We buy for a group of public hospitals by framework tender. Our wards need a lower limb rehabilitation exoskeleton on a wheeled support frame, so that patients after a stroke or spinal injury can relearn walking on an ordinary floor.

1. Supply 120 units a year. Aim for a purchase price below €28,000 each.
2. Take patients of up to 100 kg. Fit hip-to-knee lengths of 380 to 460 mm and knee-to-ankle lengths of 340 to 420 mm. The clear width at the hips must adjust from 390 to 450 mm. Staff set all this with nothing more than a simple hand tool.
3. Drive hips and knees so that a patient with limp legs walks at 0.25 m/s in steps of 0.4 m.
4. Relieve the patient of an adjustable part of the body weight, up to 300 N as a mean over the step, while the trunk rises and falls by 20 mm each way.
5. Bear the whole patient on one foot (1,000 N), and 500 N downward on either hand grip without tipping.
6. Work away from sockets for two hours at a mean draw of 200 W, on a 36 V supply.
7. Pass a door 1,100 mm wide and 2,000 mm high with the wheels turned any way. Keep the length within 1,300 mm for our lifts and the mass within 110 kg.
8. Let patient and therapist each stop all motion. No single electrical fault may defeat the therapist's stop. Without power, staff must be able to lower the patient and free the joints.
9. Keep fingers out of the moving joints, and withstand daily wiping with disinfectant.
10. Comply with IEC 60601-1 and IEC 80601-2-78.

**Design reasoning**

**What the patient does to the frame**

Three load cases set the structure:

- The patient stands on one raised foot plate: 1,000 N, about 550 mm ahead of the support.
- He leans on one grip: 500 N, 860 mm ahead of the support.
- A limp leg has to be swung through a 0.4 m step.

**Support from behind**

| Choice | Taken | Alternative, and why it loses |
|---|---|---|
| Trunk support | Portal behind the back | Overhead hoist: a spreader bar above a tall patient's head won't pass a 2,000 mm door |
| Weight relief | Two coil springs | Counterweight: 480 N of carriage and legs plus 380 N of relief needs 88 kg, which breaks the mass limit |
| Lift guide | Round rods, self-aligning bushes | Profile rails: they need a long, straight machined face, which welded posts don't offer |
| Hip and knee drive | Hollow strain wave unit on the axis | Linear actuator: on a 50 mm crank over 110° it needs 40/(0.05 × cos 55°) = 1,400 N, and stands out behind the leg |
| Ankle | Sprung | Driven: two more drives and their cables, against the price aim |

The base is a U, open at the front, with 780 mm between its rails. At 740 mm the front castor pedals would pass the foot plates by only 5 mm at the widest hip setting, and a swinging foot could catch there and throw the patient; 780 mm leaves 25 mm. Its 40 × 60 mm rails and 80 × 60 mm cross member are steel. The 60 mm square posts bolt on through sleeves that keep the tube from being crushed.

Two loaded grips put 1,000 N about 107 mm ahead of the front wheels' contact when the frame rolls forward, so 107 N m. The portal alone, at an estimated 22.5 kg, holds back 221 N × 0.753 m = 166 N m.

**Lift and float**

A bought self-locking actuator gives 3,000 N over 400 mm. Carriage, legs and patient need 480 + 1,000 = 1,480 N. It pushes a yoke, and the carriage rests on the yoke through the springs.

Each spring has 4.5 mm wire, a mean diameter of 41.5 mm and 12 active coils. That gives 4.75 N/mm, so 9.5 N/mm for the pair. Screwing their seats up by 40 mm adds 380 N at mid-float, and the float has 25 mm each way.

A limp patient could slide down out of belts and shoulder straps alone, so the harness has two leg loops of 38 mm webbing. Each is sewn to the lower belt behind, runs between the legs and over the closed belt in front, and ends in a cam buckle.

One loaded grip puts 500 N × 0.86 m × 1.2 = 516 N m on the nearer rod, where 1.2 allows for the grip lying outside the rods. Over bush centres 217 mm apart that is 2.4 kN. Carriage and legs, 480 N about 0.35 m ahead and shared by two rods, add 0.4 kN, and 380 N of relief, 0.54 m ahead, adds 0.5 kN. The sum is 3.3 kN, against the bush's 3.95 kN.

**Arms that set the hip width**

Each hip arm slides on two profile rails 140 mm apart. One screw with a right and a left thread moves both arms and locks itself.

The foot hangs 117 mm inboard of the arm and twists it, so the arm is a closed box. It deepens from 60 mm at the neck to 150 mm at the flange. The flange weld sees 1,000 N × 455 mm / 48,200 mm³ = 9.4 MPa, which is kept low because the load repeats.

The upper rail is pulled off with about 1,000 × 0.5/0.14 = 3.6 kN. When the slide stands over one rail screw, that screw takes most of it, hence M5 in class 12.9, good for 13.8 kN.

The 25 × 2 mm grip tube rests on a prop on the hip arm. There it sees 500 N × 365 mm / 770 mm³ = 237 MPa. Mild steel would be at its yield point, so the tube is 42CrMo4, bent soft and then hardened and tempered.

**One joint module, used four times**

The same motor, gear, brake and housing parts serve hips and knees, which helps the price.

| Axis | Need | Given |
|---|---|---|
| Hip | 27 kg of limp leg and robot leg, 0.42 m down, at 14°: 27 N m | 40 N m rated, 82 peak |
| Knee | Shank and foot at 50°: about 21 N m | 40 N m rated, 82 peak |
| Knee speed | 50° in 0.8 s, peak 98°/s | 117°/s |
| Hip bearing | 1,000 N × 0.127 m = 127 N m of tilt | 187 N m |

At 100 to 1 and an assumed efficiency of 70%, 40 N m asks 0.57 N m of a 0.75 N m motor. A spring-applied 1 N m brake on the rotor holds 100 N m at the joint. A rod through the hollow shaft brings the output angle to the encoder board.

**Leg lengths and feet**

A 32 × 20 mm bar slides in each link under two M8 screws. At 5 kN of clamp force each and a friction of 0.15, they hold 1.5 kN against the patient's 1.0 kN. The ends of the bar's slot stop on the screws. That is too little for a clamp reset for every patient: a slip could drop him by up to 480 − 365 = 115 mm. An M6 screw therefore pins the bar to the link in one of 13 holes, so lengths go in steps of 9 mm. The patient's 1,000 N shear its 17.9 mm² core at 56 MPa. It turns in a steel bush, since a thread in aluminium would wear, and takes the same 5 mm key as the clamp screws. The holes weaken the bar on the side that the foot's load stretches: the thigh's bar sees 1,000 N × 149 mm / 1,230 mm³ = 121 MPa, against 95 MPa without them. The alloy yields at 240 MPa, but a notch factor of about 2 takes the holes' edges there. So the bars aren't shown to last: they must be made thicker, or their fatigue life worked out, before the test under repeated load.

In the ankle, two plungers press on a hardened plate. Each is stopped where the foot is level, so their preloads don't cancel, and about 4 N m is needed to leave level.

**Processes for 120 a year**

| Pieces | Material | Process |
|---|---|---|
| Rails, cross member, posts, back strut | Mild steel S235 | Sawn tube, welded, powder coated |
| Saddles, castor pads, post feet, yoke | Mild steel S235 | Laser cut, saddle folded, welded |
| Crossbars, control box, hip arm boxes, cuffs | Aluminium 5052-H32 | Laser cut, folded or rolled |
| Carriage bars, link plates, discs, knee blocks, ankle forks | Aluminium 6061-T6 | Milled |
| Bush and motor housings, spring seats | Aluminium 6061-T6 | Turned |
| Stop blocks | Aluminium 7075-T6 | Milled |
| Arm tubes | Alloy steel 42CrMo4 | Bent, hardened, tempered |
| Strike plates | Tool steel O1 | Laser cut, hardened |
| Housing shells and faces, heel cups | ABS | Injection moulded |
| Liners; belts and straps | Foam; fabric | Cut flat |

Most metal pieces need no dies or moulds of their own. The housings justify moulds, since each product takes four shells and four faces. Their walls have 1° of draft. Holes across the pull are drilled afterwards, so the moulds need no slides.

Bought parts include castors, actuator, gear units, motors, brakes, profile rails, buckles and battery.

**Stops and cables**

Three emergency stops each open two channels, and two contactors in series cut the drive supply. The brakes have their own supply, and either channel can drop it. A button in each grip halts the drives.

One 8 mm cable per leg hangs in a free loop behind the hip. A 7 mm cable goes on to the knee, with a spare turn in the thigh housing that pays out as the link is lengthened. Slit boots and grommets let finished leads pass with their plugs on.

**Assembly and service**

1. Weld and coat the base; fit castors, posts, actuator and lower crossbar.
2. Build the carriage on a bench and pin it to the actuator. Pass the rods through it and close the portal with the top crossbar.
3. Fit the control box.
4. Build the joint modules and legs with their housings, hang them on the hip arms and fit the cuffs.
5. Fit the arm rests, handwheel and harness. Lay the cables with the housings and control box open, then close them. The battery is plugged in last.

A housing face comes off with three screws and uncovers the encoder board and the middle of the driver board.

**Against the brief**

| Need | Verdict |
|---|---|
| 1. Price | Not costed; quotes, also for delivering 120 a year, must come first. The common joint module, sprung ankle, welded tube and folded sheet serve it |
| 2. Fit | Met: 371 to 479 mm (asked 380 to 460) and 333 to 441 mm (340 to 420) in steps of 9 mm, and 363 to 473 mm (390 to 450) between the screw heads at the hips; handwheel and hexagon key |
| 3. Walking | Torque suffices on paper for the swinging leg; the knee's speed when it bends late, standing on a bent knee, and the stride with long legs, to be tested. The knee's 82 N m bears 1,000 N only within 82 mm of its axis, so its bend in stance must first be worked out and limited |
| 4. Relief | The springs give 380 N at mid-float, ±25 mm; how much of it reaches the trunk, and how far the leg loops pull the belt down in front, is to be tested. Strapping in takes longer with the loops |
| 5. Loads | Sections worked above bear the load once, but the drilled bars' life isn't shown; proof load, repeated load and tipping to be tested |
| 6. Battery | 36 V × 14 Ah / 200 W = 2.5 h; to be tested |
| 7. Size | Met: 1,014 mm wide over turned castors (limit 1,100), about 1,080 long (1,300), about 1,660 high with the carriage up (2,000) |
| 7. Mass | Estimated at 80 to 92 kg; to be weighed |
| 8. Stops, lowering | Provided by two channels, a lowering handwheel and brake release buttons; to be tested, after a fault analysis of the therapist's stop |
| 9. Fingers, wiping | To be tested; webbing is harder to clean than the coated metal, so a wipeable, coated one must be chosen. Some disinfectants crack ABS: the buyer must name his |
| 10. Standards | Not shown: risk analysis and the supports' safety factors to be worked out, then the whole to be tested |

Weak spots, all still open:

- With the hip extended about 15° and the knee bent about 40°, the heel nears the cross member, and sooner with long links. To keep the 0.4 m step, the controller holds back the knee's bend while the hip is extended; its limits are still to be worked out for the longest links. A bend that starts over 0.13 s late outruns the drive, which needs π/2 × 50/117 = 0.67 s of the 0.8 s; that, and whether the toes still clear the floor, must be checked.
- The hip axis comes down only to 675 mm, so patients are strapped in from a raised seat; the buyer must say whether the wards have one.
- Relief changes by 9.5 N for each millimetre of float, so by 190 N at 20 mm. Whether that swing suits the therapists must be asked; softer springs would lessen it.
- At the ends of the lift there is room for fingers but not for a hand. The lift therefore runs only while a key is held, and stops on a step in its load. How hard it squeezes a hand by then must be worked out and measured.
- Only about 40 mm of each leg loop's free end hangs past its buckle. The webbing is doubled there, so the loop lets out by 20 mm, and a stout patient's wouldn't close. The free ends must be 200 mm longer: that gives (40 + 200)/2 = 120 mm. On a slim patient the buckle meets the belt after 15 mm; how far he then sinks is to be tested.

The model that follows still has the short free ends on the leg loops; the longer ones must be in it before release. It doesn't have the knee limits either: they are software, due before a patient walks.

design.py (build123d, millimetres) builds the pieces and their assembly, and ends with product, the parts list, where each made piece names the folder of its shop programs. Its other words: bodies: what moves as one, the first standing still; joins: how the copies of a body hold; joints: a tree, each at 0 in the pose drawn; stops: copies that meet at the end of a range; couples: gears, screws, belts and cables; followers: pushed along until they touch; rolls: how it runs on the floor; springs: their two ends; cables: drawn only; order: each copy with the way it comes from, and how far; show: about six seconds of the product at work; along: threaded on before the wire is fixed; carries: the load of its use; yearly: how many are made in a year; spec: the ratings, loads, sizes and flows of such a product; drives: what moves each axis; tools: tool points with their payload. Part 1 of 5:

FILE: design.py
import functools
import math

from build123d import *


# ---------------------------------------------------------------- base
RAIL_X, RAIL_W, RAIL_H, TUBE_WALL, TUBE_R = 410, 40, 60, 2, 4
RAIL_FRONT, RAIL_REAR, NOSE_L, SPIGOT_L = -280, 735, 30, 16
WHEEL_D, CASTOR_H, CASTOR_TRAIL, CASTOR_YS = 100, 140, 30, (-233, 664)
PAD_L, PAD_W, PAD_T, STEM_L = 60, 52, 12, 15
BASE_Z = CASTOR_H + PAD_T
BASE_TOP = BASE_Z + RAIL_H
PORTAL_Y, CROSS_W, BOLT_SLEEVE_D = 550, 80, 15
CROSS_HALF = RAIL_X - RAIL_W / 2
CORNER_T, CORNER_HALF, CORNER_REACH, GUSSET, CHEEK_H = 3, 130, 100, 42, 56

# ---------------------------------------------------------------- portal
POST_X, POST, POST_TOP = 302, 60, 1366
FOOT_L, FOOT_T, FOOT_BOLTS = 120, 12, (90, 44)
POST_Z = BASE_TOP + CORNER_T + FOOT_T
POST_L = POST_TOP - POST_Z
BEAM_H, BEAM_GAP, BEAM_END = 50, 61.3, 327
LOW_BEAM_Z, LOW_BEAM_T, TOP_BEAM_Z, TOP_BEAM_T = 555, 3, POST_TOP, 3
LOW_BEAM_SCREWS = [(x, z) for x in (-15, 15) for z in (-18, -42)]  # from the post's middle and the beam's top
LOW_BEAM_PIN, LOW_BEAM_HOLE, TOP_BEAM_SCREW = (0, -30), (-48, -30), (15, -28)
ROD_X, ROD_D, SOCKET_D, SOCKET_H, SOCKET_FLOOR, SOCKET_SCREW = 233, 25, 50, 14, 4, 19.5
SOCKET_NECK, SOCKET_FLANGE = 33, 3
ROD_BORE, ROD_THREAD, ROD_TAP = 14, 16, 24  # hollow shaft
ROD_Z = LOW_BEAM_Z + SOCKET_FLOOR
ROD_L = TOP_BEAM_Z - TOP_BEAM_T - SOCKET_FLOOR - ROD_Z - 1
STOP_BUTTON_X, WIRE_DROP, HAND_CONTROL, HAND_CONTROL_MAGNET, HAND_CONTROL_Z = 120, 30, (50, 140, 26), (36, 5), 1080

# ---------------------------------------------------------------- lift and float
LIFT = (-250, 150)
ACTUATOR_CLOSED, ACTUATOR_TUBE, ACTUATOR_ROD, LUG_T, LUG_EYE, CLEVIS_PLAY = 525, 38, 25, 6, 24, 0.25
ACTUATOR_HOLE, LOAD_PIN_HEAD = 48, (18, 24)
LOWERING_X, LOWERING_Y, LOWERING_Z, LOWERING_PUSH = -32, 66, 40, 6  # the lowering wheel's hub, from the actuator's lower eye
LOW_EYE_Z = BASE_TOP + LUG_EYE
TOP_EYE_Z = LOW_EYE_Z + ACTUATOR_CLOSED - LIFT[0]
CARRIAGE_Z, CARRIAGE_TOP, CARRIAGE_HALF, CARRIAGE_T = 868, 1133, 268, 10
BAR_W, BAR_T, BAR_SCREWS, BAR_PINS = 70, 25, (55, 105, 155, 205, 255), (180, 230)
CARRIAGE_Y = PORTAL_Y - BAR_W / 2 - CARRIAGE_T  # the plate's front
RIB_W, RIB_DEEP, RIB_L, RIB_SCREW_ZS = 20, 30, CARRIAGE_TOP - CARRIAGE_Z - 2 * BAR_T - 0.5, (906, 976)
BUSH_D, BUSH_L, BUSH_SEAT, BUSH_LIP, BUSH_FLANGE, BUSH_FLANGE_T, BUSH_PCD, BUSH_COVER_T = 40, 58, 44, 28, 60, 5, 52, 1.5
STOP_SOCKET_H = TOP_BEAM_Z - TOP_BEAM_T - CARRIAGE_TOP - BUSH_FLANGE_T - BUSH_COVER_T - LIFT[1]
FLOAT, FLOAT_X, FLOAT_ROD_D, FLOAT_SEAT = 25, 165, 16, 12
FLOAT_ROD_L = CARRIAGE_TOP - CARRIAGE_Z - 2 * (BAR_T - FLOAT_SEAT) - 1
SLEEVE_D, SLEEVE_NECK, SLEEVE_BORE, BUFFER_D, BUFFER_L = 30, 26, 18, 35, 15
SLEEVE_Z = CARRIAGE_Z + BAR_T + FLOAT + 1
SLEEVE_L = CARRIAGE_TOP - BAR_T - BUFFER_L - FLOAT - 1 - SLEEVE_Z
SEAT_D, SEAT_T, SEAT_SPIGOT, SEAT_LOW, SEAT_TRAVEL, SEAT_PITCH, TOMMY_HOLE = 56, 12, (36, 4), 30, 40, 2, (5, 8)  # the springs' seats screw up the sleeves
SLEEVE_THREAD = (SEAT_LOW, SEAT_LOW + SEAT_TRAVEL + SEAT_T + SEAT_SPIGOT[1])
FLOAT_SPRING = dict(wire=4.5, outer=46, active_coils=12, free_length=198, fitted_length=CARRIAGE_TOP - BAR_T - SLEEVE_Z - SEAT_LOW - SEAT_T)

# ---------------------------------------------------------------- pelvis
HIP_X, HIP_Y, HIP_Z = 262, 10, 925  # where the gear unit seats on the thigh
WIDTH, WIDTH_LEAD, WIDTH_Z, WIDTH_Y = (-45, 10), 2, 1020, CARRIAGE_Y - 14
# With the wearer on one foot, 4 kN pull the upper rail off the plate; one of its three M5 screws bears 13.8 kN.
GUIDE_L, GUIDE_X, GUIDE_ZS, GUIDE_H, GUIDE_HOLES = 134, 234.5, (920, 1060), 30, (-60, 0, 60)  # size 20 profile rail
GUIDE_SECTION, GUIDE_WAIST, GUIDE_HOLE, GUIDE_SINK = (20, 17.5), 14.6, 6, (9.5, 8.5)
BLOCK_L, BLOCK_BODY, BLOCK_W, BLOCK_GAP, BLOCK_HOLES, BLOCK_TAP = 77.5, 50.5, 44, 4.6, (36, 32), 6
ARM_X, ARM_Z, ARM_T, ARM_HEAD = 252, 1000, 15, (45, 80)  # the last: the neck's thick end, behind the hip axis
ARM_TUBE, ARM_ROOT_H, ARM_FLANGE, ARM_SCREWS = (40, 60, 4), 150, (80, 166, 10), (63, 130)  # the box's section at the neck, and its depth at the flange
SLIDE_W, SLIDE_H, SLIDE_T, SLIDE_SINK, NUT_SCREW, SLIDE_WINDOW = 80, 186, 12, 5.5, 16, (52, 52, -22)  # the window's sides and its height on the arm
ARM_ROOT_Y = CARRIAGE_Y - GUIDE_H - SLIDE_T
ARM_L = ARM_ROOT_Y - ARM_FLANGE[2] - HIP_Y - ARM_HEAD[1]
END_X0, END_X1, END_Z0, END_Z1, END_DEEP = ARM_X + WIDTH[1] + SLIDE_W / 2, 346, 940, 1103, 45
END_SCREWS, END_POCKETS = [(328, z) for z in (968, 992, 1090)], [((306.5, 318.5), (945, 1008))]
GUARD_T, GUARD_SCREW_Z, GUARD_SLOT = 4, 1039, (-37, 1076)
WIDTH_STOP = (ARM_X + WIDTH[0] - BLOCK_L / 2 - 6.5, GUIDE_ZS[0] + 17)
HANDWHEEL_D, HANDWHEEL_X = 100, 354

# ---------------------------------------------------------------- arm rests and harness
REST_X, REST_Z, REST_D, REST_WALL = 328, 1060, 25, 2
REST_START, REST_BEND_Y, REST_BEND_R, REST_BEND, GRIP_L = CARRIAGE_Y - 2, -232, 50, 75, 116
REST_PIN_Y, REST_PIN_D, SLEEVE_START, GRIP_D = CARRIAGE_Y - 22, 6.2, -140, 35
COLLAR_D, COLLAR_L = 32, 50
GRIP_BUTTON_D, GRIP_LEAD_Y, GRIP_LEAD_HOLE = 16, 335, 5
PROP_REACH, PROP_T, PROP_SCREWS, PROP_STRIP = REST_X - ARM_X - WIDTH[0] + 9, 16, 17, (72, 30, 1.5)
CLAMP_W, CLAMP_L, CLAMP_H, CLAMP_SCREW, CLAMP_YS = 50, 40, 20, 18, (-100, 10)
ARM_PAD_Y, ARM_PAD_L, ARM_PAD_W, ARM_PAD_H, TRAY_T = -70, 280, 108, 56, 5
BACK_Y, BACK_T, BACK_Z0, BACK_Z1, BACK_PAD_T = 135, 6, 980, 1400, 20
STRUT_Z, STRUT_FLANGE, STRUT_SCREWS = 1073, (88, 74, 6), (68, 52)
STRUT_L = CARRIAGE_Y - BACK_Y - BACK_T - 2 * STRUT_FLANGE[2]
BELT_ZS, BELT_W, BELT_T, BELT_HALF, BELT_FRONT, BELT_R, BELT_SCREW = (1008, 1137), 50, 3, 172, -112, 70, 70
BELT_BACK = BACK_Y + BACK_T + BELT_T / 2
BELT_SIDE, BELT_TURN, BELT_TIP = 80, 45, 40  # a belt's end: straight along the side, turned in by so many degrees, straight again
WING_H, WING_T, WING_BACK = 96, 5, 35  # the last in degrees
SIDE_STRAP_W, FLAP_R, FLAP_TAIL, CAM_BUCKLE = 38, 60, 140, (36, 6, 9)  # the buckle's length, cheeks and height
HARNESS_CLAMP, HARNESS_CLAMP_T, HARNESS_SCREWS = 46, 3, 30
SHOULDER_X, SHOULDER_W, SHOULDER_T, SHOULDER_R, SHOULDER_FLAT, SHOULDER_START, SHOULDER_END = 128, 56, 5, 105, 22, 1335, 1186
SHOULDER_FRONT = BACK_Y + BACK_T - 2 * SHOULDER_R - SHOULDER_FLAT
SHOULDER_CLAMP_Z, SIDE_BUCKLE_Y, SIDE_SLOPE, SIDE_TAIL = SHOULDER_START + 30, 30, 35, 55
WEBBING_T, CHEST_Z, CHEST_L = 2, 1375, 150
LOOP_X, LOOP_LOW, LOOP_R, LOOP_TAIL, LOOP_BUCKLE_Z = 26, 830, 95, 80, 950  # the leg loops

# ---------------------------------------------------------------- legs
# A link's own axes: z outward along the joint, y up the link, x backward on the left leg and forward on the right.
THIGH, SHANK, KNEE_INSET = 425, 360, 18
HIP_POSE, KNEE_POSE = 5, 9
HIP_RANGE, KNEE_RANGE, ANKLE_RANGE = (-25, 95), (0, 110), 20
SHELL_R, SHELL_END, SHELL_TIP, SHELL_H, SHELL_BACK_R, SHELL_KINK, SHELL_WALL = 55, -248, (17, 16), 84, 750, -60, 2.5
FACE_INSET, FACE_T, CAP_R, CAP_H = 7, 3, 43, 93
DRAFT = 1  # degrees on the walls of the mouldings
FACE_SCREWS, SHELL_SCREW_YS = [(-32, -54), (32, -54), (0, -226)], (-85, -205)
INLET, INLET_D, INLET_BEND, BOOT_L, BOOT_IN = (-85, 61), 22, 28, 12, 5  # y and z in the housing's rear flank; the cable's plug passes the hole
OUTLET, OUTLET_D, OUTLET_SLOT = (10, 47.3), 10, 7.4  # x and z in its lower end
LINK_T, LINK_RAIL, LINK_STEP, NUT_STRIP_T = 12, 16, -54, 8
SLIDER_W, SLIDER_T, SLIDER_L, SLIDER_ENDS, SLIDER_SCREWS, SLIDER_PIN = 32, 20, 222, (-283, -398), (-195, -235), 22
LENGTH_PIN, PIN_HOLES, PIN_DEEP, PIN_TRAVEL, PIN_BUSH = (10, -215), range(74, 183, 9), 8.5, 9, (10, 8.8)  # the pin's place on the link, and its holes from the bar's lower end
NOTCH_H = LINK_T + SLIDER_T + 0.6
KNEE_SEAT, ANKLE_SEAT, SOCKET_DEEP, SOCKET_RELIEF, JAW_HALF, JAW_T = 82, 44, 32, 4.2, 23, 36
KNEE_GAP, KNEE_HEEL = 6, 8  # between the knee block and the shank's housing; how far behind the axis the block's underside ends
DISC_R, DISC_IN, DISC_OUT, NECK_STEP, NECK_TOP = 51, -31, -1, {"hip": (58, ARM_X - ARM_T / 2 - HIP_X), "knee": (70, -13)}, 114
NECK_SCREWS = {"hip": [(x, y) for x in (-12, 12) for y in (73, 100)], "knee": [(0, 81), (0, 103)]}
STOP_ARC, STOP_T, STOP_RING_T, LAND_Z = 76, 10.5, 2.5, -13.8  # the block on the gear's flange and the disc's land
# Size 20 hollow strain wave unit, 70 x 10 frameless motor and slim brake
GEAR_FLANGE, GEAR_FLANGE_T, GEAR_PCD, GEAR_BODY, GEAR_DEPTH, GEAR_SHAFT, GEAR_PILOT = 95, 8, 84, 74, 25.5, 26, 31
GEAR_OUT_Z, GEAR_OUT_D, GEAR_OUT_PCD, GEAR_IN_Z, GEAR_IN_D, GEAR_IN_PCD, GEAR_RATIO = 19, 62, 46, 31.5, 34, 27.5, 100
MOTOR_D, MOTOR_STACK, MOTOR_GAP_D, MOTOR_BORE, STATOR_Z = 70, 10, 51, 40, 32
CASE_D, CASE_FLANGE, CASE_FLANGE_T, CASE_PCD, CASE_END, LID_T, LID_PCD = 82, 100, 5, 91, 53, 4, 76
BEARING_Z, BRAKE_D, BRAKE_L, BRAKE_PCD, SHAFT_D, SHAFT_FLAT, SHAFT_END = 47, 56, 15, 48, 10, 4.2, 79.5
BRAKE_Z, HUB_END, HUB_SCREW_Z = CASE_END + LID_T, STATOR_Z + MOTOR_STACK + 2, GEAR_IN_Z + 8
STANDOFF_L, BOARD_T, ENCODER_SCREW, ENCODER_BOARD = 25, 1.6, 32, (74, 30)
ENCODER_ROD_D, ENCODER_SEAT, ENCODER_BUSH, ENCODER_BUSH_Z, MAGNET = 4, 7, (5.5, 4), SHAFT_END - 10, (6, 2, 3)
MAGNET_Z, MAGNET_ROOM = SHAFT_END - MAGNET[2], (6.8, 4)  # the counterbore in the rotor shaft's end
RELEASE_Y, RELEASE_D = -72, 9  # the brake's release button
DRIVER_Y, DRIVER_BOARD, DRIVER_HOLES = -114, (58, 104), (48, 94)
DRIVER_PLUGS = dict(motor=(0, 45.5), hall=(-24.5, -4.5), encoder=(24.5, -5), brake=(-24.5, -17), soles=(24.5, -17), bus_in=(9.8, -44.5), bus_out=(-9.8, -44.5))
ENCODER_PLUG = (17, 11.3)
CUFF_WALL, LINER_T, STRAP_W, STRAP_GAP, LADDER_W, BUCKLE_L = 4, 5, 20, 16, 15, 34  # the gap in degrees
TOOTH_PITCH, TOOTH_DEEP, TOOTH_W = 4, 0.9, 11
BRACKET_Y, BRACKET_W, BRACKET_H, BRACKET_SCREWS, CUFF_SCREWS = -124, 58, 34, (44, 18), (28, 12)  # the last: degrees and mm apart
# Reach from the link to the limb's axis, outer radius, arc ahead of the link and behind it, top and bottom, height of the strap and of the screws, degrees of the ladder strap's tail
CUFFS = {"thigh": dict(reach=120, r=90, arc=(-30, 80), top=6, bottom=-68, strap=-31, screws=-6, tail=90), "shin": dict(reach=108, r=74, arc=(-158, 35), top=96, bottom=-58, strap=30, screws=0, tail=60)}
# Where liner, buckle and the left and right pad sit on each cuff, in degrees from the link toward the back
CUFF_ANGLES = {"thigh": (25, -120, {1: -69, -1: -162}), "shin": (-90, -92, {1: 110, -1: 110})}
FORK_HALF, FORK_T, FORK_GAP, STRIKE_T = 30, 50, 26.3, 6
STIRRUP_T, STIRRUP_TOP, STIRRUP_HALF, STIRRUP_DROP, STIRRUP_FOOT = 24, 14, 32, 92, (24, 14)  # the foot's reach inward and its thickness
STIRRUP_SCREWS = [(-22, -26), (0, -26), (22, -26), (0, 0)]
STRIKE_Y = round(STIRRUP_HALF * math.sin(math.radians(ANKLE_RANGE)) + STIRRUP_TOP * math.cos(math.radians(ANKLE_RANGE)), 1)
ANKLE_SPRING, ANKLE_SPRING_X, ANKLE_SPRING_BORE = dict(wire=3, outer=15, active_coils=12, free_length=60, fitted_length=55), 21, 16
PLUNGER_D, PLUNGER_HEAD, PLUNGER_DOME, PLUNGER_TRAVEL = 10, (15, 6), 12, 7
PLUNGER_Y = ANKLE_SPRING["fitted_length"] - STIRRUP_DROP
ANKLE_PIN, ANKLE_PIN_L, ANKLE_PIN_HOLE, ANKLE_BUSH = 12, 55, 11.97, (14, 12, 20)  # an undersize reamer, for the pressed m6 pin; the bushes' seat, length and flange
FOOT_REACH, PLATE_T, SOLE_T, FOOT_HALF, HEEL_Y, BALL_Y, TOE, FOOT_ARM_W = 131, 12, 4, 52, 24, -118, (-152, 38), 76  # the toe's y and radius
PLATE_POCKETS, PLATE_POCKET_DEEP = [((-38, -5), (-146, -52)), ((5, 38), (-146, -52)), ((-22, 22), (-178, -154)), ((-24, 24), (-12, 44))], 8
HEEL_R, HEEL_WALL, HEEL_LEDGE, HEEL_SINK, HEEL_H, HEEL_FRONT, HEEL_SCREW_R = FOOT_HALF - 0.5, 3, 16, 5.5, 80, -14, 42
HEEL_SCREWS = [(-HEEL_SCREW_R, 4), (HEEL_SCREW_R, 4), (0, HEEL_Y + HEEL_SCREW_R)]
INSTEP_AT, INSTEP_TILT, BARREL_D, TOE_STRAP_Y, SENSOR_YS, PUCK = (6, 30), 42, 5.5, -105, (35, -115), (20, 1.5)
# Width of the band, its length under the screw, and height of the arch's centre over the screw
FOOT_STRAPS, BAND_ARC, LADDER_ARC, FOOT_BUCKLE_ANGLE = {"instep": (34, 12, 55), "toe": (25, 9, 10)}, 140, 135, 60

# ---------------------------------------------------------------- control box
BOX_W, BOX_H, BOX_DEEP, BOX_T, BOX_Z = 340, 172, 100, 1.5, 463
BOX_Y = PORTAL_Y + BEAM_GAP / 2 + LOW_BEAM_T
# In the box's own axes (x to the wearer's right, y up, z backward)
BOX_SCREWS, RELAYS_AT, GROMMET_AT = [(x, 62) for x in (-30, 40, 150)], [(-110, 72), (-146, 72)], (-65, 62)
BATTERY, BATTERY_X, BATTERY_STRAP_Y = (130, 120, 76), 66, -24.5
BATTERY_SCREWS = [(BATTERY_X + s * (BATTERY[0] / 2 + 14), BATTERY_STRAP_Y) for s in (-1, 1)]
CONTROLLER_AT, CONTROLLER_BOARD, CONTROLLER_HOLES = (-80, -30), (110, 84), (100, 74)
CONTROLLER_PLUGS = dict(battery=(35, 34), contactor=(-8, 34), coil=(-26.5, 37.5), stop=(-39.5, 37.5), left=(-42, 18), right=(-22, 18), lift=(46, -14), hall=(45, -27), load=(28, -37), hand=(6, -37), radio=(-42, -20))
LID_SCREWS, LID_LIP, LID_SCREW_Z, GLAND_XS, GLAND_D, CORD_GLAND_X, GLAND_Z = (-150, 150), 22, 88, (-60, 60), 25, 120, 50
SWITCH_AT, JACK_AT, ANTENNA_X = (-20, 60), (18, 76), -110

# ---------------------------------------------------------------- cables
LEG_CABLE, KNEE_CABLE, SOLE_CABLE, GRIP_LEAD, GRIP_LEAD_BESIDE = 8, 7, 3, 3, 8
BAR_CLIP, ARM_CLIP_Y, ARM_CLIP_TILT, FOOT_CLIP = (56, 31), 233, 40, (84, 6)  # the clips' screws
CLIP_T, CLIP_H, CLIP_LEG, GROMMET_LIP = 1.2, 2.6, 8, 1.5

# ---------------------------------------------------------------- threads and fasteners
PITCH = {3: 0.5, 4: 0.7, 5: 0.8, 6: 1, 8: 1.25, 10: 1.5, 12: 1.75, 16: 2}
CORE = {3: 2.5, 4: 3.3, 5: 4.2, 6: 5, 8: 6.8, 10: 8.5, 12: 10.2, 16: 14}
CLEAR = {3: 3.4, 4: 4.5, 5: 5.5, 6: 6.6, 8: 9, 10: 11, 16: 17.5}
HEAD = {3: 5.5, 4: 7, 5: 8.5, 6: 10, 8: 13, 10: 16, 16: 24}
DOME = {3: (5.7, 1.65), 4: (7.6, 2.2), 5: (9.5, 2.75), 6: (10.5, 3.3), 8: (14, 4.4)}
KEY = {3: 2.5, 4: 3, 5: 4, 6: 5, 8: 6, 10: 8, 16: 14}
WASHER = {4: (9, 4.3, 0.8), 5: (10, 5.3, 1), 10: (20, 10.5, 2)}
CLINCH, CLINCH_L = {4: (5.4, 7.9), 5: (6.4, 8.7)}, 8  # shank and body of the nuts; length of the standoffs
UP, DOWN = (Align.CENTER, Align.CENTER, Align.MIN), (Align.CENTER, Align.CENTER, Align.MAX)
HANDS = {1: "Left", -1: "Right"}


def polar(r, angle):
    return r * math.cos(math.radians(angle)), r * math.sin(math.radians(angle))


def ring(pcd, count, start=0):
    return [polar(pcd / 2, start + 360 * k / count) for k in range(count)]


def grid(pitches, centre=(0, 0)):
    return [(centre[0] + i * pitches[0] / 2, centre[1] + j * pitches[1] / 2) for i in (-1, 1) for j in (-1, 1)]


def spots(way, level, points):
    """Places on the face that looks along way ("+X" to "-Z") at that level; points give the other two coordinates."""
    k = "XYZ".index(way[1])
    normal = [float(way[0] + "1") * (i == k) for i in range(3)]
    return [Location(Plane((*p[:k], level, *p[k:]), x_dir=(0, 1, 0) if k == 0 else (1, 0, 0), z_dir=normal)) for p in points]


def turned(profile):
    """A solid of revolution about z from its (r, z) corners."""
    with BuildPart() as part:
        with BuildSketch(Plane.XZ):
            with BuildLine():
                Polyline(*profile, close=True)
            make_face()
        revolve(axis=Axis.Z)
    return part.part


def sink(places, profile):
    """Cuts a stepped hole, given by its (r, z) corners below the face, at each place."""
    tool = turned([(0, 0), *profile, *([(0, profile[-1][1])] if profile[-1][0] else [])])
    add([place * tool for place in places], mode=Mode.SUBTRACT)


def drill(places, d, depth, head=None):
    """Plain holes; head is a counterbore's diameter and depth."""
    mouth = [(head[0] / 2, 0), (head[0] / 2, -head[1]), (d / 2, -head[1])] if head else [(d / 2, 0)]
    sink(places, [*mouth, (d / 2, -depth)])


def tap(places, m, depth, blind=True):
    """Tapped holes; a blind one is drilled three pitches deeper."""
    r, floor = CORE[m] / 2, -depth - 3 * PITCH[m]
    sink(places, [(m / 2, 0), (m / 2, -depth), *([(r, -depth), (r, floor), (0, floor - 0.6 * r)] if blind else [])])


def pit(places, d, depth):
    """Blind holes that end in the drill's point."""
    sink(places, [(d / 2, 0), (d / 2, -depth), (0, -depth - 0.3 * d)])


def countersink(places, m, depth):
    """Clearance holes for ISO 10642 heads."""
    sink(places, [(1.12 * m, 0), (CLEAR[m] / 2, CLEAR[m] / 2 - 1.12 * m), (CLEAR[m] / 2, -depth)])


def seat(places, d, depth, lead=0.5):
    """A close bore with its lead-in."""
    sink(places, [(d / 2 + lead, 0), (d / 2, -lead), (d / 2, -depth)])


def lean(height):
    """How far a moulded wall draws in."""
    return height * math.tan(math.radians(DRAFT))


def rounded(corners, radius):
    """A polygon with rounded corners; a third number is that corner's own radius."""
    with BuildSketch() as sketch:
        with BuildLine():
            Polyline(*[c[:2] for c in corners], close=True)
        make_face()
        for c in corners:
            if r := (c[2] if len(c) > 2 else radius):
                fillet(sketch.vertices().sort_by_distance((*c[:2], 0))[0], r)
    return sketch.sketch


def hull(circles):
    """The outline drawn tight round circles (x, y, r), given anticlockwise."""
    ways = []
    for (x0, y0, r0), (x1, y1, r1) in zip(circles, circles[1:] + circles[:1]):
        ways.append(math.degrees(math.atan2(y1 - y0, x1 - x0) - math.acos((r0 - r1) / math.hypot(x1 - x0, y1 - y0))))
    on = lambda c, angle: Vector(c[:2]) + Vector(polar(c[2], angle))
    with BuildSketch() as sketch:
        with BuildLine():
            for k, c in enumerate(circles):
                ThreePointArc(on(c, ways[k - 1]), on(c, ways[k - 1] + (ways[k] - ways[k - 1]) % 360 / 2), on(c, ways[k]))
                Line(on(c, ways[k]), on(circles[(k + 1) % len(circles)], ways[k]))
        make_face()
    return sketch.sketch


def strip(start, heading, path, thick):
    """The section of a bent strip. The path follows its middle: lengths, and bends as (radius, degrees to the left)."""
    at, side = Vector(start), lambda angle, offset: Vector(polar(offset, angle + 90))
    with BuildSketch() as sketch:
        with BuildLine():
            Line(at + side(heading, thick / 2), at - side(heading, thick / 2))
            for move in path:
                if isinstance(move, tuple):
                    r = math.copysign(*move)
                    centre = at + side(heading, r)
                    for offset in (thick / 2, -thick / 2):
                        ThreePointArc(*[centre + side(heading + f * move[1], offset - r) for f in (0, 0.5, 1)])
                    heading += move[1]
                    at = centre - side(heading, r)
                else:
                    end = at + Vector(polar(move, heading))
                    for offset in (thick / 2, -thick / 2):
                        Line(at + side(heading, offset), end + side(heading, offset))
                    at = end
            Line(at + side(heading, thick / 2), at - side(heading, thick / 2))
        make_face()
    return sketch.sketch


def sector(outer, thick, first, last):
    """A piece of a ring about the origin, anticlockwise between two angles."""
    middle = outer - thick / 2
    return strip(polar(middle, first), first + 90, [(middle, last - first)], thick)


def channel(inside, height, t):
    """The section of a U with bends of radius t: its back's outside lies on y = 0, its legs point to +y."""
    return strip((-inside / 2 - t / 2, height), -90, [height - 2 * t, (1.5 * t, 90), inside - 2 * t, (1.5 * t, 90), height - 2 * t], t)


def box_tube(w, h):
    with BuildSketch() as section:
        RectangleRounded(w, h, TUBE_R)
        RectangleRounded(w - 2 * TUBE_WALL, h - 2 * TUBE_WALL, TUBE_R - TUBE_WALL, mode=Mode.SUBTRACT)
    return section.sketch


def cuboid(x, y, z, mode=Mode.ADD):
    """A block between the given pairs of coordinates."""
    with Locations((sum(x) / 2, sum(y) / 2, sum(z) / 2)):
        Box(abs(x[1] - x[0]), abs(y[1] - y[0]), abs(z[1] - z[0]), mode=mode)


def prism(sketch, plane, low, high, mode=Mode.ADD):
    """Extrudes a sketch between two levels of a plane."""
    extrude(plane.offset(low) * sketch, amount=high - low, dir=plane.z_dir, mode=mode)


def tube(outer, inner, length):
    return turned([(inner / 2, 0), (outer / 2, 0), (outer / 2, length), (inner / 2, length)])


# ================================================================ base
def make_base_rail():
    with BuildPart() as rail:
        prism(box_tube(RAIL_W, RAIL_H), Plane.XZ, RAIL_FRONT - RAIL_REAR, 0)
        drill(spots("-Z", -RAIL_H / 2, [(0, y - RAIL_FRONT) for y in CASTOR_YS]), 14, TUBE_WALL)  # room for the castors' stems
    return rail.part


def foot_bolts(x):
    return grid(FOOT_BOLTS, (x, 0))


def make_cross_member():
    with BuildPart() as member:
        prism(box_tube(CROSS_W, RAIL_H), Plane.YZ, -CROSS_HALF, CROSS_HALF)
        drill(spots("+Z", RAIL_H / 2, foot_bolts(POST_X) + foot_bolts(-POST_X)), BOLT_SLEEVE_D + 0.2, RAIL_H)
    return member.part


def make_bolt_sleeve():  # keeps the bolts from crushing the tube
    return tube(BOLT_SLEEVE_D, CLEAR[10], RAIL_H)


def make_corner_saddle():
    """Lies over the joint of rail and cross member, and is folded down the rail's outer side."""
    t, inner, side, tongue = CORNER_T, -RAIL_W / 2 - CORNER_T, CROSS_W / 2 + CORNER_T, POST_X - FOOT_L / 2 - RAIL_X
    half = [(0, CORNER_HALF, 0), (inner, CORNER_HALF, 2), (inner, side + GUSSET), (inner - GUSSET, side), (-CORNER_REACH, side, 0), (-CORNER_REACH, CROSS_W / 2, 0), (tongue, CROSS_W / 2, 6)]
    with BuildPart() as saddle:
        prism(rounded(half + [(c[0], -c[1], *c[2:]) for c in half[::-1]], 9), Plane.XY, 0, t)
        prism(strip((0, t / 2), 0, [RAIL_W / 2 - t, (1.5 * t, -90), CHEEK_H - t], t), Plane.XZ, -CORNER_HALF, CORNER_HALF)
        drill(spots("+Z", t, foot_bolts(POST_X - RAIL_X)), CLEAR[10], t)
    return saddle.part


def make_corner_cheek():
    """Closes the gusset under the saddle; its origin is the inside corner between rail and cross member."""
    t, r = CORNER_T, 10.5
    cut, leg = r * math.tan(math.radians(22.5)), GUSSET + t * (1 - math.tan(math.radians(22.5)) / 2)
    path = [CORNER_HALF - CROSS_W / 2 - leg - cut, (r, -45), (leg - t / 2) * math.sqrt(2) - 2 * cut, (r, -45), CORNER_REACH - RAIL_W / 2 - leg - cut]
    with BuildPart() as cheek:
        prism(strip((-t / 2, CORNER_HALF - CROSS_W / 2), -90, path, t), Plane.XY, -CHEEK_H / 2, CHEEK_H / 2)
    return cheek.part


def make_castor_pad():
    with BuildPart() as pad:
        with BuildSketch():
            RectangleRounded(PAD_W, PAD_L, 8)
        extrude(amount=PAD_T)
        tap(spots("+Z", PAD_T, [(0, 0)]), 12, PAD_T, blind=False)
    return pad.part


def make_lift_lug():
    """Stands across the cross member, so that the tube's side walls take the actuator's thrust."""
    half = CROSS_W / 2 - TUBE_R
    with BuildPart() as lug:
        prism(rounded([(-half, 0, 0), (half, 0, 0), (10, LUG_EYE + 11), (-10, LUG_EYE + 11)], 8), Plane.XY, -LUG_T / 2, LUG_T / 2)
        drill(spots("+Z", LUG_T / 2, [(0, LUG_EYE)]), 10.2, LUG_T)
    return lug.part


def nose_side(inset, back=0):
    top, tip = RAIL_H / 2 - inset, inset - NOSE_L
    return rounded([(back, -top, 0), (back, top, 0), (tip, top - lean(-tip), 26 - inset), (tip, lean(-tip) - top, 7 - inset)], 0)


def nose_hollow():
    with BuildPart() as hollow:
        with BuildSketch(Plane.XZ.offset(-SPIGOT_L)):
            RectangleRounded(RAIL_W - 8.4, RAIL_H - 8.4, 2)
        extrude(amount=SPIGOT_L + NOSE_L, taper=DRAFT / 2)
        prism(nose_side(3.2, SPIGOT_L), Plane.YZ, -RAIL_W, RAIL_W, Mode.INTERSECT)
    return hollow.part


def make_rail_nose():
    with BuildPart() as nose:
        prism(nose_side(0), Plane.YZ, -RAIL_W / 2, RAIL_W / 2)
        draft([f for f in nose.faces() if abs(f.normal_at().X) > 0.99], Plane.XZ, DRAFT)
        fillet([e for e in nose.edges() if abs(e.center().X) > 5 and e.center().Y < -0.01], TUBE_R)
        with BuildSketch(Plane.XZ):
            RectangleRounded(RAIL_W - 2 * TUBE_WALL - 0.2, RAIL_H - 2 * TUBE_WALL - 0.2, 3)
        extrude(amount=-SPIGOT_L, taper=DRAFT / 2)
        add(nose_hollow(), mode=Mode.SUBTRACT)
    return nose.part


def make_tube_plug(w, h):
    with BuildPart() as plug:
        with BuildSketch():
            RectangleRounded(w, h, TUBE_R)
        extrude(amount=4)
        fillet(plug.edges().group_by(Axis.Z)[-1], 2)
        with BuildSketch():
            RectangleRounded(w - 2 * TUBE_WALL, h - 2 * TUBE_WALL, TUBE_R - TUBE_WALL)
            RectangleRounded(w - 9, h - 9, 2, mode=Mode.SUBTRACT)
        extrude(amount=-14)
    return plug.part


# Twin-wheel medical castor: it seats at z = 0 and its wheels trail toward +x.
AXLE = Location((CASTOR_TRAIL, 0, WHEEL_D / 2 - CASTOR_H), (90, 0, 0))


def make_castor_stem():
    with BuildPart() as stem:
        add(turned([(0, STEM_L), (6, STEM_L), (6, -45), (0, -45)]))
        with BuildSketch():
            RegularPolygon(14, 6)
        extrude(amount=-7)
    return stem.part


def make_castor_hood():
    with BuildPart() as hood:
        prism(hull([(CASTOR_TRAIL, AXLE.position.Z, 43), (22, -36, 14), (-4, -36, 14)]), Plane.XZ, -15, 15)
        add(turned([(0, -7.1), (18, -7.1), (20, -9), (21, -36), (0, -36)]))
        drill(spots("+Z", 0, [(0, 0)]), 12.1, 45.1)
        drill([AXLE * Pos(0, 0, 15)], 10.1, 30)
    return hood.part


def make_castor_wheels():
    half = [(5, 15.3), (12, 15.3), (12, 18), (43, 18), (43, 37), (40, 39), (20, 41), (0, 41.5)]
    return turned(half + [(r, -z) for r, z in half[::-1]])


def make_castor_tyre():
    with BuildPart() as tyre:
        add(tube(WHEEL_D, 86, 19))
        fillet(tyre.edges().filter_by(GeomType.CIRCLE).group_by(SortBy.RADIUS)[-1], 4)
    return tyre.part


def make_castor_pedal(hand):
    with BuildPart() as pedal:
        prism(rounded([(42, -60, 0), (49, -44), (68, -56), (80, -80), (96, -82), (96, -89), (62, -92, 0)], 3), Plane.XZ, 0.5, 14)
        prism(rounded([(82, -1, 0), (82, -30), (91, -28), (96, -1, 0)], 3), Plane.XY, -89, -82)
        add(AXLE * Pos(0, 0, -20) * tube(86, 0, 40), mode=Mode.SUBTRACT)
        prism(hull([(CASTOR_TRAIL, AXLE.position.Z, 43), (22, -36, 14), (-4, -36, 14)]), Plane.XZ, -15, 15, Mode.SUBTRACT)
    return pedal.part if hand < 0 else mirror(pedal.part, Plane.XZ)


# ================================================================ portal
def make_post_foot():
    with BuildPart() as foot:
        with BuildSketch():
            RectangleRounded(FOOT_L, CROSS_W, 6)
            RectangleRounded(52, 52, 8, mode=Mode.SUBTRACT)  # drain
        extrude(amount=FOOT_T)
        drill(spots("+Z", FOOT_T, foot_bolts(0)), CLEAR[10], FOOT_T)
    return foot.part


def post_nuts():
    screws = [(x, LOW_BEAM_Z + z - POST_Z) for x, z in LOW_BEAM_SCREWS] + [(TOP_BEAM_SCREW[0], TOP_BEAM_Z + TOP_BEAM_SCREW[1] - POST_Z)]
    return spots("-Y", -POST / 2, screws) + spots("+Y", POST / 2, screws)


def post_pins():
    at_pin = [(LOW_BEAM_PIN[0], LOW_BEAM_Z + LOW_BEAM_PIN[1] - POST_Z)]
    return spots("-Y", -POST / 2, at_pin) + spots("+Y", POST / 2, at_pin)


def post_grommets():
    return spots("-X", -POST / 2, [(0, z - WIRE_DROP - POST_Z) for z in (LOW_BEAM_Z, TOP_BEAM_Z)])


def make_post():
    with BuildPart() as post:
        prism(box_tube(POST, POST), Plane.XY, 0, POST_L)
        drill(post_nuts(), 7, TUBE_WALL)  # for M5 rivet nuts
        drill(post_pins(), 4, TUBE_WALL)
        drill(post_grommets(), 12, TUBE_WALL)  # stop buttons' cable
    return post.part


def beam(t, screws):
    """A channel between the posts, open downward, with its top on z = 0; its webs run on over the posts as ears."""
    between, out = POST_X - POST / 2 - 1, BEAM_GAP / 2 + t
    with BuildPart() as part:
        prism(Rot(0, 0, 180) * channel(BEAM_GAP, BEAM_H, t), Plane.YZ, -between, between)
        ears = rounded([(-BEAM_END, -BEAM_H), (BEAM_END, -BEAM_H), (BEAM_END, -2.5 * t), (-BEAM_END, -2.5 * t)], 4)
        prism(ears, Plane.XZ, out - t, out)
        prism(ears, Plane.XZ, -out, t - out)
        drill(spots("-Y", -out, [(s * (POST_X + x), z) for s in HANDS for x, z in screws]), CLEAR[5], 2 * out)
    return part.part


def from_box(point):
    return -point[0], BOX_Z + point[1] - LOW_BEAM_Z


def crossbar_nuts():
    return spots("-Y", BEAM_GAP / 2, [from_box(p) for p in (*BOX_SCREWS, *RELAYS_AT)])


def make_lower_crossbar():
    with BuildPart() as bar:
        add(beam(LOW_BEAM_T, LOW_BEAM_SCREWS))
        drill(spots("+Z", 0, [(-ROD_X, 0), (ROD_X, 0)]), CLEAR[ROD_THREAD], LOW_BEAM_T)
        drill(spots("+Z", 0, [(0, 0)]), ACTUATOR_HOLE, LOW_BEAM_T)
        for (x, z), d in ((LOW_BEAM_PIN, 4), (LOW_BEAM_HOLE, 5)):
            drill(spots("-Y", -BEAM_GAP / 2 - LOW_BEAM_T, both([(POST_X + x, z)])), d, BEAM_GAP + 2 * LOW_BEAM_T)
        drill(crossbar_nuts(), CLINCH[5][0], LOW_BEAM_T)
        drill(spots("-Y", BEAM_GAP / 2, [from_box(GROMMET_AT)]), 24, LOW_BEAM_T)
    return bar.part


def make_top_crossbar():
    with BuildPart() as bar:
        add(beam(TOP_BEAM_T, [TOP_BEAM_SCREW]))
        drill(spots("+Z", 0, [(s * ROD_X + k * SOCKET_SCREW, 0) for s in HANDS for k in (-1, 1)]), CLEAR[5], TOP_BEAM_T)
        drill(spots("+Y", BEAM_GAP / 2 + TOP_BEAM_T, [(s * STOP_BUTTON_X, -WIRE_DROP) for s in HANDS]), 22.3, TOP_BEAM_T)  # 22 mm control station hole
    return bar.part


def socket_outside(flange, height):
    neck, rim = SOCKET_NECK / 2, SOCKET_D / 2
    return [(neck - 0.5, height), (neck, height - 0.5), (neck, flange), (rim - 1, flange), (rim, flange - 1), (rim, 0)]


SOCKET_INSIDE = [(ROD_D / 2 + 0.53, SOCKET_H), (ROD_D / 2 + 0.03, SOCKET_H - 0.5), (ROD_D / 2 + 0.03, SOCKET_FLOOR), (CLEAR[ROD_THREAD] / 2, SOCKET_FLOOR), (CLEAR[ROD_THREAD] / 2, 0)]
STOP_SOCKET_INSIDE = [(ROD_D / 2 + 1, STOP_SOCKET_H), (SOCKET_INSIDE[0][0], STOP_SOCKET_H - 0.5), *SOCKET_INSIDE]


def make_rod_socket():
    """Its flange is so thin that it leaves 26 for the fingers under the lowest carriage."""
    return turned(socket_outside(SOCKET_FLANGE, SOCKET_H) + SOCKET_INSIDE[::-1])


def make_stop_socket():
    """Holds a guide rod's top. Its slim neck stops the carriage 26 under the top crossbar's edges, whatever lift and float add up to."""
    with BuildPart() as socket:
        add(turned(socket_outside(SOCKET_H, STOP_SOCKET_H) + STOP_SOCKET_INSIDE[::-1]))
        tap(spots("-Z", 0, ring(2 * SOCKET_SCREW, 2)), 5, SOCKET_H, blind=False)
    return socket.part


def make_guide_rod():
    with BuildPart() as rod:
        add(tube(ROD_D, ROD_BORE, ROD_L))
        tap(spots("-Z", 0, [(0, 0)]), ROD_THREAD, ROD_TAP, blind=False)
    return rod.part


def make_stop_button_body():
    return turned([(0, 5), (9.2, 5), (9.2, 11), (14, 11), (14.75, 10), (14.75, 0), (11, 0), (11, -13), (0, -13)])


def make_stop_button_head():
    return turned([(0, 10.2), (9, 10.2), (9, 20), (20, 20), (20, 29), (17, 36), (10, 39), (0, 39)])


def make_stop_button_nut():
    with BuildPart() as nut:
        add(Pos(0, 0, -8) * tube(29, 22, 6))
        drill(spots("+Z", -2, ring(29, 12)), 2.9, 6)
    return nut.part


def make_stop_button_contacts():
    with BuildPart() as contacts:
        cuboid((-14.75, 14.75), (-14.75, 14.75), (-19, -13))
        fillet(contacts.edges().filter_by(Axis.Z), 2)
        for x in (-5, 5):
            cuboid((x - 4.85, x + 4.85), (-19, 19), (-47, -19))
        for x, y in grid((10, 38)):  # the wires go in at the blocks' ends
            cuboid((x - 2.25, x + 2.25), (y - 6, y + 6), (-41.25, -36.75), Mode.SUBTRACT)
        drill(spots("-Z", -47, grid((10, 28))), 6.5, 1.5)
    return contacts.part


def make_hand_control():
    """Its magnetic back lies on z = 0. The lift runs only while one of its two keys is held."""
    w, h, t = HAND_CONTROL
    with BuildPart() as case:
        with BuildSketch():
            RectangleRounded(w, h, 12)
        extrude(amount=t)
        fillet(case.edges().group_by(Axis.Z)[-1], 4)
        with Locations((0, -8, t), (0, -38, t)):
            Cylinder(10, 2, align=UP)
        add(spots("-Y", -h / 2, [(0, t / 2)])[0] * turned([(0, 0), (6, 0), (4, 18), (0, 18)]))
        drill(spots("-Z", 0, [(0, 0)]), HAND_CONTROL_MAGNET[0] + 0.2, HAND_CONTROL_MAGNET[1])
    return case.part


def make_hand_control_magnet():
    return tube(HAND_CONTROL_MAGNET[0], 0, HAND_CONTROL_MAGNET[1])


def make_hand_control_stop():
    return turned([(0, 0), (9, 0), (9, 8), (15, 8), (15, 14), (12, 19), (0, 20)])


# ================================================================ lift
def make_actuator_housing():
    top, nose = ACTUATOR_CLOSED - 38, spots("+Y", LOWERING_Y - LOWERING_PUSH, [(LOWERING_X, LOWERING_Z)])
    with BuildPart() as housing:
        with BuildSketch(Plane.XY.offset(18)):
            with Locations((-23, 0)):
                SlotCenterToCenter(46, 52)
        extrude(amount=45)
        fillet(housing.edges().group_by(Axis.Z)[0] + housing.edges().group_by(Axis.Z)[-1], 2.5)
        prism(rounded([(-14, 18, 0), (-14, -14), (14, -14), (14, 18, 0)], 13), Plane.YZ, -14, 14)
        cuboid((-LUG_T / 2 - CLEVIS_PLAY, LUG_T / 2 + CLEVIS_PLAY), (-15, 15), (-15, 12), Mode.SUBTRACT)
        drill(spots("+X", 14, [(0, 0)]), 10.2, 28)
        add(Pos(0, 0, 63) * tube(ACTUATOR_TUBE, ACTUATOR_ROD + 0.2, top - 63))
        add(turned([(0, 63), (21, 63), (21, 165), (18, 168), (0, 168)]).moved(Pos(-46, 0, 0)))
        drill(spots("+Z", 63, [(0, 0)]), ACTUATOR_ROD + 0.2, 34)
        add(nose[0] * turned([(0, -36), (12, -36), (12, 0), (0, 0)]))
        drill(nose, 10.1, 30)
    return housing.part


def make_actuator_rod():
    with BuildPart() as rod:
        add(turned([(0, 30 - ACTUATOR_CLOSED), (ACTUATOR_ROD / 2, 30 - ACTUATOR_CLOSED), (ACTUATOR_ROD / 2, 11), (10.5, 13), (0, 13)]))
        cuboid((-15, 15), (-LUG_T / 2 - CLEVIS_PLAY, LUG_T / 2 + CLEVIS_PLAY), (-13, 14), Mode.SUBTRACT)
        for y in (-1, 1):  # flats under the bolt's head and nut
            cuboid((-15, 15), (10 * y, 15 * y), (-13, 14), Mode.SUBTRACT)
        drill(spots("+Y", 10, [(0, 0)]), 10.2, 20)
    return rod.part


def spoked_wheel():
    """A handwheel with a revolving handle; its hub starts on z = 0."""
    rim = HANDWHEEL_D / 2 - 6
    with BuildPart() as wheel:
        add(turned([(5, 0), (14, 0), (15, 18), (15, 26), (5, 26)]))
        with Locations((0, 0, 29)):
            Torus(rim, 6)
        for angle in (0, 120, 240):
            prism(rounded([(12, 18), (rim, 26), (rim, 32), (12, 25)], 0), Plane.XZ.rotated((0, 0, angle)), -6, 6)
        add(turned([(0, 28), (5, 28), (5, 40), (8, 42), (9.5, 66), (10, 90), (8, 94), (0, 94)]).moved(Pos(rim, 0, 0)))
    return wheel.part


def make_lowering_wheel():
    """The actuator's hand crank. It runs free until it is pushed in against its spring; then a turn lets the rod down by 4, with 25 N at the handle."""
    with BuildPart() as wheel:
        add(spoked_wheel())
        add(turned([(0, -30), (5, -30), (5, 26), (0, 26)]))
    return wheel.part


def make_load_pin():
    """The actuator's lower pin; it measures all that the lift carries."""
    d, length = LOAD_PIN_HEAD
    return turned([(0, -45), (4, -45), (5, -44), (5, 0), (d / 2, 0), (d / 2, length - 1), (d / 2 - 1, length), (0, length)])


def make_yoke():
    """An arch from the actuator's eye, its origin, down to the two sleeves."""
    end, low = FLOAT_X - SLEEVE_D / 2, SLEEVE_Z - TOP_EYE_Z
    half = [(end, low + 2, 0), (end, low + SEAT_LOW, 0), (end - 24, low + SEAT_LOW, 8), (50, 42, 25)]
    under = [(28, -12, 12), (end - 44, low + 2, 20)]
    outline = under + half + [(-x, y, r) for x, y, r in (under + half)[::-1]]
    with BuildPart() as yoke:
        prism(rounded(outline, 0), Plane.XY, -LUG_T / 2, LUG_T / 2)
        drill(spots("+Z", LUG_T / 2, [(0, 0)]), 10.2, LUG_T)
    return yoke.part


SLEEVE_OUTSIDE = [(SLEEVE_NECK / 2 - 0.5, SLEEVE_L), (SLEEVE_NECK / 2, SLEEVE_L - 0.5), (SLEEVE_NECK / 2, SLEEVE_THREAD[1] + 2), (SLEEVE_D / 2, SLEEVE_THREAD[1]), (SLEEVE_D / 2, 0.5), (SLEEVE_D / 2 - 0.5, 0)]
SEAT_OUTSIDE = [(SEAT_SPIGOT[0] / 2 - 0.5, SEAT_T + SEAT_SPIGOT[1]), (SEAT_SPIGOT[0] / 2, SEAT_T + SEAT_SPIGOT[1] - 0.5), (SEAT_SPIGOT[0] / 2, SEAT_T), (SEAT_D / 2 - 0.5, SEAT_T), (SEAT_D / 2, SEAT_T - 0.5), (SEAT_D / 2, 0)]


def make_yoke_sleeve():
    return turned(SLEEVE_OUTSIDE + [(SLEEVE_BORE / 2, 0), (SLEEVE_BORE / 2, SLEEVE_L)])


def tommy_holes():
    return [Rot(0, 0, angle) * spots("+X", SEAT_D / 2, [(0, SEAT_T / 2)])[0] for angle in range(0, 360, 90)]


def make_spring_seat():
    """M30 x 2 on the sleeve; a turn of both seats adds 19 N of relief. The holes take a tommy bar."""
    with BuildPart() as seat_:
        add(turned(SEAT_OUTSIDE + [(SLEEVE_D / 2, 0), (SLEEVE_D / 2, SEAT_T + SEAT_SPIGOT[1])]))
        pit(tommy_holes(), *TOMMY_HOLE)
    return seat_.part


def make_flanged_bush(bore, outer, length, flange):
    return turned([(bore / 2 + 0.03, 1), (flange / 2, 1), (flange / 2, 0), (outer / 2, 0), (outer / 2, 1 - length), (bore / 2 + 0.03, 1 - length)])


def make_float_rod():
    with BuildPart() as rod:
        Cylinder(FLOAT_ROD_D / 2, FLOAT_ROD_L, align=UP)
        tap(spots("-Z", 0, [(0, 0)]), 8, 18)
    return rod.part


def spring(sizes):
    return tube(sizes["outer"], sizes["outer"] - 2 * sizes["wire"], sizes["fitted_length"])


def make_float_spring():
    return spring(FLOAT_SPRING)


def make_float_buffer():
    return tube(BUFFER_D, FLOAT_ROD_D + 1, BUFFER_L)


def bush_screws():
    return [(s * ROD_X + x, y) for s in HANDS for x, y in ring(BUSH_PCD, 4, 45)]


def make_carriage_bar():
    """The top bar, with its outer face on z = 0; turned over it is the bottom bar."""
    with BuildPart() as bar:
        with BuildSketch():
            RectangleRounded(2 * CARRIAGE_HALF, BAR_W, 3)
            Circle(ACTUATOR_HOLE / 2, mode=Mode.SUBTRACT)
            with Locations((-86, 7), (86, 7)):
                RectangleRounded(108, 40, 10, mode=Mode.SUBTRACT)
        extrude(amount=-BAR_T)
        seat(spots("+Z", 0, [(-ROD_X, 0), (ROD_X, 0)]), BUSH_SEAT, BAR_T)
        tap(spots("+Z", 0, bush_screws()), 4, 6.5)
        tap(spots("-Z", -BAR_T, both([BAR_CLIP])), 4, 8)
        drill(spots("+Z", 0, [(-FLOAT_X, 0), (FLOAT_X, 0)]), CLEAR[8], BAR_T, head=(24, 5))
        seat(spots("-Z", -BAR_T, [(-FLOAT_X, 0), (FLOAT_X, 0)]), FLOAT_ROD_D + 0.05, FLOAT_SEAT)
        tap(spots("-Y", -BAR_W / 2, both([(x, -BAR_T / 2) for x in BAR_SCREWS])), 6, 12)
        pit(spots("-Y", -BAR_W / 2, both([(x, -BAR_T / 2) for x in BAR_PINS])), 4, 8)
    return bar.part


def make_ball_bush():
    r = BUSH_D / 2
    return turned([(ROD_D / 2 + 0.02, 0), (r - 1, 0), (r, -1), (r, 1 - BUSH_L), (r - 1, -BUSH_L), (ROD_D / 2 + 0.02, -BUSH_L)])


BUSH_FLOOR = BUSH_FLANGE_T - BUSH_L - 0.2
HOUSING_OUTSIDE = [(BUSH_SEAT / 2 - 0.52, BUSH_FLOOR - 2), (BUSH_SEAT / 2 - 0.02, BUSH_FLOOR - 1.5), (BUSH_SEAT / 2 - 0.02, 0), (BUSH_FLANGE / 2, 0), (BUSH_FLANGE / 2, BUSH_FLANGE_T)]
HOUSING_INSIDE = [(BUSH_D / 2 + 0.51, BUSH_FLANGE_T), (BUSH_D / 2 + 0.01, BUSH_FLANGE_T - 0.5), (BUSH_D / 2 + 0.01, BUSH_FLOOR), (BUSH_LIP / 2, BUSH_FLOOR), (BUSH_LIP / 2, BUSH_FLOOR - 2)]

def make_bush_housing():
    with BuildPart() as housing:
        add(turned(HOUSING_OUTSIDE + HOUSING_INSIDE))
        drill(spots("+Z", BUSH_FLANGE_T, ring(BUSH_PCD, 4, 45)), CLEAR[4], BUSH_FLANGE_T)
    return housing.part


def make_bush_cover():
    with BuildPart() as cover:
        add(tube(BUSH_FLANGE, BUSH_LIP, BUSH_COVER_T))
        drill(spots("+Z", BUSH_COVER_T, ring(BUSH_PCD, 4, 45)), CLEAR[4], BUSH_COVER_T)
    return cover.part


def on_bars(xs):
    return both([(x, z) for x in xs for z in (CARRIAGE_Z + BAR_T / 2, CARRIAGE_TOP - BAR_T / 2)])


def rib_screws():
    return both([(STRUT_SCREWS[0] / 2, z) for z in RIB_SCREW_ZS])


def both(points):
    return [(s * x, y) for s in HANDS for x, y in points]


def make_carriage_plate():
    """Drawn with y as the height above the floor; its front is the face at z = CARRIAGE_T."""
    sill, lintel = GUIDE_ZS[0] - 12, GUIDE_ZS[1] + 14
    half = [(CARRIAGE_HALF, CARRIAGE_Z), (CARRIAGE_HALF, sill), (END_X0 + 2, sill), (END_X0 + 2, END_Z0 - 6), (END_X1, END_Z0 - 6), (END_X1, END_Z1), (CARRIAGE_HALF, END_Z1), (CARRIAGE_HALF, CARRIAGE_TOP)]
    window = [(54, 900), (148, 900), (148, lintel), (205, lintel), (205, 1103), (54, 1103)]
    front = lambda points: spots("+Z", CARRIAGE_T, points)
    with BuildPart() as plate:
        prism(rounded(half + [(-x, y) for x, y in half[::-1]], 5), Plane.XY, 0, CARRIAGE_T)
        for s in HANDS:
            prism(rounded([(s * x, y) for x, y in window], 8), Plane.XY, 0, CARRIAGE_T, Mode.SUBTRACT)
        prism(rounded([(-21, 900), (21, 900), (21, 1020), (-21, 1020)], 12), Plane.XY, 0, CARRIAGE_T, Mode.SUBTRACT)
        drill(front(on_bars(BAR_SCREWS) + rib_screws()), CLEAR[6], CARRIAGE_T)
        drill(front(on_bars(BAR_PINS)), 4, CARRIAGE_T)
        drill(front(grid(STRUT_SCREWS, (0, STRUT_Z))), CLEAR[8], CARRIAGE_T)
        tap(front(both([(GUIDE_X + x, z) for x in GUIDE_HOLES for z in GUIDE_ZS])), 5, CARRIAGE_T, blind=False)
        tap(front(both(END_SCREWS)), 6, CARRIAGE_T, blind=False)
        tap(front(both([WIDTH_STOP])), 8, CARRIAGE_T, blind=False)
    return plate.part


def make_carriage_rib():
    """Stands behind the plate from bar to bar, and takes the back strut's screws and moment."""
    middle = (CARRIAGE_Z + CARRIAGE_TOP) / 2
    front = lambda zs: spots("-Y", -RIB_DEEP / 2, [(0, z - middle) for z in zs])
    with BuildPart() as rib:
        Box(RIB_W, RIB_DEEP, RIB_L)
        tap(front([STRUT_Z + s * STRUT_SCREWS[1] / 2 for s in HANDS]), 8, 17)
        tap(front(RIB_SCREW_ZS), 6, 12)
    return rib.part


# ================================================================ pelvis
def guide_section(play):
    side, waist, h = GUIDE_SECTION[0] / 2 + play, GUIDE_WAIST / 2 + play, GUIDE_SECTION[1]
    half = [(side, -play), (side, 0.45 * h), (waist, 0.58 * h), (waist, 0.68 * h), (side, 0.8 * h), (side, h + play)]
    return rounded(half + [(-y, z) for y, z in half[::-1]], 0)


def make_width_rail():
    with BuildPart() as rail:
        prism(guide_section(0), Plane.YZ, -GUIDE_L / 2, GUIDE_L / 2)
        drill(spots("+Z", GUIDE_SECTION[1], [(x, 0) for x in GUIDE_HOLES]), GUIDE_HOLE, GUIDE_SECTION[1], head=GUIDE_SINK)
    return rail.part


def make_width_block():
    with BuildPart() as block:
        cuboid((-BLOCK_BODY / 2, BLOCK_BODY / 2), (-BLOCK_W / 2, BLOCK_W / 2), (BLOCK_GAP, GUIDE_H))
        cuboid((-BLOCK_L / 2, BLOCK_L / 2), (0.5 - BLOCK_W / 2, BLOCK_W / 2 - 0.5), (BLOCK_GAP, GUIDE_H - 1.2))
        prism(guide_section(0.1), Plane.YZ, -BLOCK_L / 2, BLOCK_L / 2, Mode.SUBTRACT)
        drill(spots("+Z", GUIDE_H, grid(BLOCK_HOLES)), 5, BLOCK_TAP)
    return block.part


def make_width_screw():  # Tr12 x 2, self-locking, right-handed at one end and left-handed at the other; bought with its ends machined
    shoulder, end = END_X0 - 1.1, HANDWHEEL_X + 24
    with BuildPart() as screw:
        add(turned([(0, -END_X1), (5, -END_X1), (5, -shoulder), (6, -shoulder), (6, shoulder), (5, shoulder), (5, end), (0, end)]))
        drill(spots("+X", 5, [(0, HANDWHEEL_X + 9)]), 4, 10)
    return screw.part


def make_width_nut():
    with BuildPart() as nut:
        cuboid((-22, 22), (-11, 11), (-12, GUIDE_H - 14))
        drill(spots("+X", 22, [(0, 0)]), 12.1, 44)
        drill(spots("+Z", GUIDE_H - 14, ring(2 * NUT_SCREW, 2)), 4, 6)
    return nut.part


def make_handwheel():
    with BuildPart() as wheel:
        add(spoked_wheel())
        drill(spots("+X", 16, [(0, 9)]), 4, 32)
    return wheel.part


def slide_screws():
    """The screws into the two blocks and those into the nut, by their thread."""
    return {5: [p for z in GUIDE_ZS for p in grid(BLOCK_HOLES, (0, z - ARM_Z))], 4: both([(NUT_SCREW, WIDTH_Z - ARM_Z)])}


def make_slide_plate():
    """Its origin lies on the hip arm's axis."""
    with BuildPart() as plate:
        with BuildSketch():
            with Locations((0, sum(GUIDE_ZS) / 2 - ARM_Z)):
                RectangleRounded(SLIDE_W, SLIDE_H, 6)
            with Locations((0, SLIDE_WINDOW[2])):
                RectangleRounded(*SLIDE_WINDOW[:2], 10, mode=Mode.SUBTRACT)
        extrude(amount=SLIDE_T)
        for m, points in slide_screws().items():
            drill(spots("+Z", SLIDE_T, points), CLEAR[m], SLIDE_T, head=(2 * m, SLIDE_SINK))
        tap(spots("+Z", SLIDE_T, grid(ARM_SCREWS)), 8, SLIDE_T, blind=False)
    return plate.part
